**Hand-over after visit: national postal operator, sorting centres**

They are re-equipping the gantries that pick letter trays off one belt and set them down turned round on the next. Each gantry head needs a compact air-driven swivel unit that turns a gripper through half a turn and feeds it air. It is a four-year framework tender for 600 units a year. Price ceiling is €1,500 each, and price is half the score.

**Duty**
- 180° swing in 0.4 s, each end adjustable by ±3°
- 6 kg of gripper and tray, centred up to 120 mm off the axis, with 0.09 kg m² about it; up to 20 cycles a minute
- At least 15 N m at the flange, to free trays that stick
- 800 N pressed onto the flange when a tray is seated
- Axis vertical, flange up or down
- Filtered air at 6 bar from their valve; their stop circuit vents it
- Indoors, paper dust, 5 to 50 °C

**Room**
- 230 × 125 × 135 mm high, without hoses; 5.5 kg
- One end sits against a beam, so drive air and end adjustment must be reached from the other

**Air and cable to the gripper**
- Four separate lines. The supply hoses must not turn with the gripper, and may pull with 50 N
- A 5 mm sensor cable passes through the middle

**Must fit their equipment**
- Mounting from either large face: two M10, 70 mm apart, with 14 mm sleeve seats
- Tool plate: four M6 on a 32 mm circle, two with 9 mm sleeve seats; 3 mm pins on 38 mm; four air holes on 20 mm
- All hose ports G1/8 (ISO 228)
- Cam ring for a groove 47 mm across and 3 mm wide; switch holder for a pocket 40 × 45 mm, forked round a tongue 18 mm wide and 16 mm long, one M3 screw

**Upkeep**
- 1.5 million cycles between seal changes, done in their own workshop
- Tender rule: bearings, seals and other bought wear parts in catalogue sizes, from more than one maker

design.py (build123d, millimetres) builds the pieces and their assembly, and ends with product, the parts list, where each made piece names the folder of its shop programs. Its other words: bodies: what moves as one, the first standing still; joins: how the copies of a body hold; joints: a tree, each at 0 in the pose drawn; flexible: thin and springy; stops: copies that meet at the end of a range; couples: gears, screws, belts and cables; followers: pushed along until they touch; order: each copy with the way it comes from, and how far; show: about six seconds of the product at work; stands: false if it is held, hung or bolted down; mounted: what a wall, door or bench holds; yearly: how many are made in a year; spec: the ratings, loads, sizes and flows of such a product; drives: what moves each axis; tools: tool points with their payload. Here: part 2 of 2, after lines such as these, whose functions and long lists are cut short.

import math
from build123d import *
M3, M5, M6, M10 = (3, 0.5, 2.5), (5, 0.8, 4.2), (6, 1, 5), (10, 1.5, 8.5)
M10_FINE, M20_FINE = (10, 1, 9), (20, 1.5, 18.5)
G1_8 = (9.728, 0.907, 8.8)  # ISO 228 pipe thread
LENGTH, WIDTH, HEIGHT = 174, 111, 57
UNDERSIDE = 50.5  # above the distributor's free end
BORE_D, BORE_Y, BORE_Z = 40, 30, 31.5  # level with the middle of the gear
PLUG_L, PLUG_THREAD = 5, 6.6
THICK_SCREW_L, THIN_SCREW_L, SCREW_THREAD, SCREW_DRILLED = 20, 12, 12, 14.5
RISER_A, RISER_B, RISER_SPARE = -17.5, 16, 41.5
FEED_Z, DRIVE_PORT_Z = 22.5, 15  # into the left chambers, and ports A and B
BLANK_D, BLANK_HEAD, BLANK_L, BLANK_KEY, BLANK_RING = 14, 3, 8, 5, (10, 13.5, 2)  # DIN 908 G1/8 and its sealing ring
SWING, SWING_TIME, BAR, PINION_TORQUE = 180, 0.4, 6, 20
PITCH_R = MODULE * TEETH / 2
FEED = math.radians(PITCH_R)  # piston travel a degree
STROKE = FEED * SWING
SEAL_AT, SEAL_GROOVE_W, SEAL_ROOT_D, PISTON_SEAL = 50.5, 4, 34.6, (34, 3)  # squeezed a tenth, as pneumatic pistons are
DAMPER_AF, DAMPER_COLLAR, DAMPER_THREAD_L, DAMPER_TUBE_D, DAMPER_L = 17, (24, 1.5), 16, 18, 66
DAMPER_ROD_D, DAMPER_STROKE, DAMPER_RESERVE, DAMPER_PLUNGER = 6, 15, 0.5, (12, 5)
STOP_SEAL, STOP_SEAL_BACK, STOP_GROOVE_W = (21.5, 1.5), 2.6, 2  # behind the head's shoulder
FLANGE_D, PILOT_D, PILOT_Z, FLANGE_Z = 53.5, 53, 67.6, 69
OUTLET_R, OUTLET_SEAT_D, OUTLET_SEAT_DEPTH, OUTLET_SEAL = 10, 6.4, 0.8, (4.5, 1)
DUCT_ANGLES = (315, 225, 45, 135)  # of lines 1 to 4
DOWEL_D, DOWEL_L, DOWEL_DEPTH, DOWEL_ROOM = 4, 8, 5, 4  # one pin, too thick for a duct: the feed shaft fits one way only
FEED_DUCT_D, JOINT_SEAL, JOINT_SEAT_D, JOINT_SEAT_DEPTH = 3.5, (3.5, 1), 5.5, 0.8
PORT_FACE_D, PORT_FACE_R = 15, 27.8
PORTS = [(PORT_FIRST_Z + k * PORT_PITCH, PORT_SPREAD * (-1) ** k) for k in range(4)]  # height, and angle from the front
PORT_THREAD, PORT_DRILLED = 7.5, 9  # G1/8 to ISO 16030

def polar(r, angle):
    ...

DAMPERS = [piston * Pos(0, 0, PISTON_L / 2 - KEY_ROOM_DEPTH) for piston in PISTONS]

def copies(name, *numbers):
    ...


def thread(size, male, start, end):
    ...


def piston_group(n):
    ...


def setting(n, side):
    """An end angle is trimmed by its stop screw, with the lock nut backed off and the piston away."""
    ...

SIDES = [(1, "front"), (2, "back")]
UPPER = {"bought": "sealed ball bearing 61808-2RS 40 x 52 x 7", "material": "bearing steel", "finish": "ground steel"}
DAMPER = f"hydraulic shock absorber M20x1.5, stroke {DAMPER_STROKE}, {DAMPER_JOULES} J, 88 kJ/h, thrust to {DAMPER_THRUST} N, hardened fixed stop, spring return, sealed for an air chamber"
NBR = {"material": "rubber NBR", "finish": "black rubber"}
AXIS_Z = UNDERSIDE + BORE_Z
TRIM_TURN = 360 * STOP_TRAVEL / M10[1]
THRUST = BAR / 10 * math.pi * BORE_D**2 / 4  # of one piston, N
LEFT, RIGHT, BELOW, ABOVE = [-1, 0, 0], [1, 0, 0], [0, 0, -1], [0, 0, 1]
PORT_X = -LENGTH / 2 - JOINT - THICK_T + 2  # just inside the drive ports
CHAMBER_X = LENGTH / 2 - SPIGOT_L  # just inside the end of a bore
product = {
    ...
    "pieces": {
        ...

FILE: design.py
        "Short cap screw": {"bought": f"low-head socket cap screw DIN 7984 M5x{THIN_SCREW_L}", "material": "steel", "finish": "blackened steel", "grams": 3, "threads": [thread(M5, True, (0, 0, 0), (0, 0, -THIN_SCREW_L))]},
        "Gallery plug": {"bought": f"ISO4026 M5x{PLUG_L}", "finish": "blackened steel"},  # in thread sealant
        "Washer": {"bought": "ISO7089 M10"},
        "Lock nut": {"bought": "ISO4035 M10"},
        "Dowel": {"bought": f"ISO2338 {DOWEL_D}x{DOWEL_L}"},
        "Blanking plug": {"bought": "screw plug DIN908 G1/8, steel, hexagon socket 5", "material": "steel", "finish": "zinc steel", "grams": 7, "threads": [thread(G1_8, True, (0, 0, 0), (0, 0, -BLANK_L))]},
        "Plug ring": {"bought": "nylon sealing ring for G1/8, 10 x 13.5 x 2", "material": "PA6", "finish": "white plastic", "grams": 0.1},
        "Transit plug": {"bought": "push-in protective plug for G1/8", "material": "LDPE", "finish": "#b02434 plastic", "grams": 0.3},
        "Upper bearing outer ring": {**UPPER, "grams": 20},
        "Upper bearing inner ring": {**UPPER, "grams": 13},
        "Lower bearing outer ring": {"bought": "BEARING 6805"},
        "Lower bearing inner ring": {"bought": "BEARING 6805"},
        "Circlip": {"bought": "shaft circlip DIN 471 26 x 1.2, groove 24.9 x 1.3", "material": "spring steel", "finish": "blackened spring steel", "grams": 2, "flexible": True},
        "Stop circlip": {"bought": "bore circlip DIN 472 25 x 1.2, groove 26.2 x 1.3", "material": "spring steel", "finish": "blackened spring steel", "grams": 1.5, "flexible": True},
        "Shim": {"bought": "shim ring 26 x 37 x 1, steel, DIN 988", "material": "steel", "finish": "steel", "grams": 4.3},
        "Damper": {"bought": DAMPER, "material": "steel", "finish": "blackened steel", "grams": 130, "threads": [thread(M20_FINE, True, (0, 0, 0), (0, 0, -DAMPER_THREAD_L))]},
        "Damper rod": {"bought": DAMPER, "material": "steel", "finish": "chrome", "grams": 9},
        "Guide ring": {"bought": "slit piston guide ring for a bore of 40, 4 x 1.5, PTFE", "material": "PTFE", "finish": "brown plastic", "grams": 1.6, "flexible": True},
        "Rotary seal": {"bought": "rotary seal 28 x 32.9 x 2.2, NBR with a filled PTFE running face", **NBR, "grams": 0.8},
        "Piston seal": {"bought": "ORING {}x{}".format(*PISTON_SEAL), **NBR},
        "Stop seal": {"bought": "ORING {}x{}".format(*STOP_SEAL), **NBR},
        "Duct seal": {"bought": "ORING {}x{}".format(*JOINT_SEAL), **NBR},
        "Outlet seal": {"bought": "ORING {}x{}".format(*OUTLET_SEAL), **NBR},
    },
    "bodies": {
        "housing": ["Housing-1"],
        "output": [
            "Pinion-1", "Upper bearing inner ring-1", "Lower bearing inner ring-1", "Spacer ring-1", "Feed shaft-1", "Core screw-1", "Shim-1",
            "Circlip-1", "Dowel-1", *copies("Duct seal", 1, 2, 3, 4), *copies("Outlet seal", 1, 2, 3, 4),
        ],
        "front piston": ["Piston-1", "Damper-1", *copies("Piston seal", 1, 2), *copies("Guide ring", 1, 2)],
        "back piston": ["Piston-2", "Damper-2", *copies("Piston seal", 3, 4), *copies("Guide ring", 3, 4)],
        "front rod": ["Damper rod-1"],
        "back rod": ["Damper rod-2"],
        **{f"{side} stop": [f"Stop screw-{n}", f"Stop seal-{n}"] for n, side in SIDES},
        **{f"{side} nut": [f"Lock nut-{n}"] for n, side in SIDES},
    },
    "joins": [
        ["Name plate-1", "Housing-1", "glue"],
        ["Upper bearing inner ring-1", "Pinion-1", "press"],
        ["Lower bearing outer ring-1", "Housing-1", "press"],
        ["Dowel-1", "Feed shaft-1", "press"],  # a light fit; the pinion shuts it in
        *[[bush, "Distributor-1", "press"] for bush in copies("Guide bush", 1, 2)],
        *[[ring, "Pinion-1", "press"] for ring in copies("Outlet seal", 1, 2, 3, 4)],  # they cling in their seats until the tool squeezes them
        *[[plug, "Distributor-1", "press"] for plug in copies("Transit plug", 1, 2, 3, 4)],  # they grip the threads' crests, and are drawn at the major diameter
    ],
    "joints": [
        {"name": "swivel", "type": "hinge", "on": "housing", "moves": "output", "at": [0, 0, AXIS_Z], "axis": ABOVE, "range": [0, SWING]},
        {"name": "front rack", "type": "slide", "on": "housing", "moves": "front piston", "at": [0, -BORE_Y, AXIS_Z], "axis": RIGHT, "range": [0, STROKE]},
        {"name": "back rack", "type": "slide", "on": "housing", "moves": "back piston", "at": [0, BORE_Y, AXIS_Z], "axis": LEFT, "range": [0, STROKE]},
        {"name": "front damper", "type": "slide", "on": "front piston", "moves": "front rod", "at": list(DAMPERS[0].position), "axis": LEFT, "range": [-DAMPER_RESERVE, DAMPER_STROKE]},
        {"name": "back damper", "type": "slide", "on": "back piston", "moves": "back rod", "at": list(DAMPERS[1].position), "axis": LEFT, "range": [-DAMPER_STROKE - DAMPER_RESERVE, 0]},
        *[joint for n, side in SIDES for joint in setting(n, side)],
    ],
    "couples": [
        {"follows": "front rack", "drive": "swivel", "ratio": FEED, "between": ["Piston-1", "Pinion-1"]},
        {"follows": "back rack", "drive": "swivel", "ratio": FEED, "between": ["Piston-2", "Pinion-1"]},
    ],
    "followers": [
        {"joint": "front damper", "between": ["Damper rod-1", "Stop screw-1"], "toward": 1},
        {"joint": "back damper", "between": ["Damper rod-2", "Stop screw-2"], "toward": 1},
    ],
    "stops": [
        {"joint": "swivel", "at": 0, "between": ["Damper-1", "Stop screw-1"]},
        {"joint": "swivel", "at": SWING, "between": ["Damper-2", "Stop screw-2"]},
        *[{"joint": f"{side} trim", "at": -TRIM_TURN, "between": [f"Stop screw-{n}", f"Stop circlip-{n}"]} for n, side in SIDES],
        *[{"joint": f"{side} trim", "at": TRIM_TURN, "between": [f"Stop screw-{n}", "Thick cap-1"]} for n, side in SIDES],
    ],
    # Supply: air at 6 bar from the host's 5/2 valve, which its stop circuit vents; the unit has no electric part.
    # In the box: two in-line one-way throttles G1/8 for the hoses to A and B, and a soft-start valve for the supply ahead of that valve.
    # Port A fills the front left and back right chambers and turns the flange to 180; port B fills the other two and turns it back.
    # Torque is 22.6 N m before friction, 20 at the pinion and 19 at the flange, after the rotary seals; half a turn takes 0.4 s.
    # The load's inertia may be 0.09 kg m2 at that speed (6 kg at 120 mm), at 20 cycles a minute; a larger one is throttled to the same 11 J.
    # A damper then takes those 11 J and the air's 23 J: 34 of its 59 J, 41 of its 88 kJ/h, and 1508 of its 1960 N.
    "drives": [
        {"joint": rack, "by": ["Housing-1", piston], "rated": round(PINION_TORQUE * 1000 / PITCH_R / 2), "peak": round(THRUST), "speed": round(STROKE / SWING_TIME), "brake": False}
        for rack, piston in (("front rack", "Piston-1"), ("back rack", "Piston-2"))
    ],
    "tools": [{"on": "Pinion-1", "at": [0, 0, UNDERSIDE + FLANGE_Z], "payload_kg": 6}],
    "order": [
        {"put": ["Housing-1"]},
        {"put": ["Gallery plug-1"], "from": [0, -1, 0], "travel": 20},
        {"put": ["Lower bearing inner ring-1", "Lower bearing outer ring-1"], "from": BELOW, "travel": 25},
        piston_group(1),
        {"put": ["@piston 1"], "from": LEFT, "travel": 130},
        piston_group(2),
        {"put": ["@piston 2"], "from": RIGHT, "travel": 145},
        {"group": "pinion", "steps": [
            {"put": ["Pinion-1"]},
            {"put": ["Upper bearing inner ring-1", "Upper bearing outer ring-1"], "from": BELOW, "travel": 70},
        ]},
        {"put": ["@pinion"], "from": ABOVE, "travel": 70},
        {"put": ["Spacer ring-1"], "from": BELOW, "travel": 15},
        {"group": "distributor", "steps": [
            {"put": ["Distributor-1"]},
            *[{"put": [f"Rotary seal-{n}"], "from": ABOVE, "travel": 55} for n in range(1, 6)],  # folded into their grooves, and sized with a mandrel
            {"put": ["Guide bush-1"], "from": BELOW, "travel": 15},
            {"put": ["Guide bush-2"], "from": ABOVE, "travel": 15},
        ]},
        {"group": "feed shaft", "steps": [
            {"put": ["Feed shaft-1"]},
            {"put": ["Dowel-1"], "from": ABOVE, "travel": 15},
            {"put": copies("Duct seal", 1, 2, 3, 4), "from": ABOVE, "travel": 10},
            {"put": ["Shim-1"], "from": BELOW, "travel": 10},
            {"put": ["Circlip-1"], "from": BELOW, "travel": 10},
            {"put": ["@distributor"], "from": ABOVE, "travel": 60},
        ]},
        {"put": ["@feed shaft"], "from": BELOW, "travel": 15},
        {"put": ["Core screw-1"], "from": BELOW, "travel": 65},
        {"group": "thick cap", "steps": [
            {"put": ["Thick cap-1"]},
            {"put": ["Gallery plug-2"], "from": [0, -1, 0], "travel": 15},
            {"put": ["Gallery plug-3"], "from": [0, 1, 0], "travel": 15},
            {"put": copies("Gallery plug", 4, 5, 6), "from": BELOW, "travel": 10},
            *[step for n in (1, 2) for step in (
                {"group": f"stop {n}", "steps": [{"put": [f"Stop screw-{n}"]}, {"put": [f"Stop seal-{n}"], "from": LEFT, "travel": 30}]},
                {"put": [f"@stop {n}"], "from": RIGHT, "travel": 40},
                {"put": [f"Stop circlip-{n}"], "from": RIGHT, "travel": 15},
            )],
            {"put": copies("Washer", 1, 2), "from": LEFT, "travel": 20},
            {"put": copies("Lock nut", 1, 2), "from": LEFT, "travel": 20},
            {"put": ["Plug ring-1"], "from": LEFT, "travel": 15},
            {"put": ["Blanking plug-1"], "from": LEFT, "travel": 20},
            {"put": ["Gasket-1"], "from": RIGHT, "travel": 15},
        ]},
        {"put": ["@thick cap"], "from": LEFT, "travel": 30},
        {"put": copies("Long cap screw", *range(1, 7)), "from": LEFT, "travel": 40},
        {"group": "thin cap", "steps": [{"put": ["Thin cap-1"]}, {"put": ["Gasket-2"], "from": LEFT, "travel": 10}]},
        {"put": ["@thin cap"], "from": RIGHT, "travel": 20},
        {"put": copies("Short cap screw", *range(1, 7)), "from": RIGHT, "travel": 25},
        {"put": copies("Outlet seal", 1, 2, 3, 4), "from": ABOVE, "travel": 10},
        *[{"put": [f"Transit plug-{n}"], "from": [*polar(1, angle - 90), 0], "travel": 15} for n, (_, angle) in enumerate(PORTS, 1)],
        {"put": ["Name plate-1"], "from": [0, -1, 0], "travel": 10},
    ],
    "show": [
        {"move": {"swivel": SWING}, "seconds": 1.5},
        {"move": {"swivel": 0}, "seconds": 1.5},
        {"move": {"swivel": SWING}, "seconds": 1.5},
        {"move": {"swivel": 0}, "seconds": 1.5},
    ],
    "stands": False,
    "mounted": ["Housing-1"],
    "spec": {
        "size": [None, WIDTH, 121],
        "grams": 4700,
        "mates": [["Housing-1", "M10"], ["Pinion-1", "M6"], ["Distributor-1", "G1/8"], ["Thick cap-1", "G1/8"]],  # G1/8 as usual on a metric unit, though a seller lists 1/8 NPT
        "work": [{"drive": "front rack", "by": "fluid", "out": "swivel", "travel": SWING, "newtons": 18000, "rated": round(2 * THRUST)}],
        "loads": [{"joint": "swivel", "newton_metres": round(2 * THRUST * PITCH_R / 1000, 1)}, {"in": "Housing-1", "bar": BAR}, {"on": "Pinion-1", "newtons": 800, "way": BELOW}],
        "flows": [
            {"of": "air", "bar": BAR, "in": [PORT_X, RISER_A, UNDERSIDE + DRIVE_PORT_Z], "out": [CHAMBER_X, BORE_Y, AXIS_Z], "bore": 3},
            {"of": "air", "bar": BAR, "in": [PORT_X, RISER_B, UNDERSIDE + DRIVE_PORT_Z], "out": [CHAMBER_X, -BORE_Y, AXIS_Z], "bore": 3},
            *[{"of": "air", "bar": BAR, "in": [*polar(PORT_FACE_R - PORT_DRILLED + 0.5, port - 90), z], "out": [*polar(OUTLET_R, duct), UNDERSIDE + FLANGE_Z - 2], "bore": 2} for (z, port), duct in zip(PORTS, DUCT_ANGLES)],
        ],
    },
}
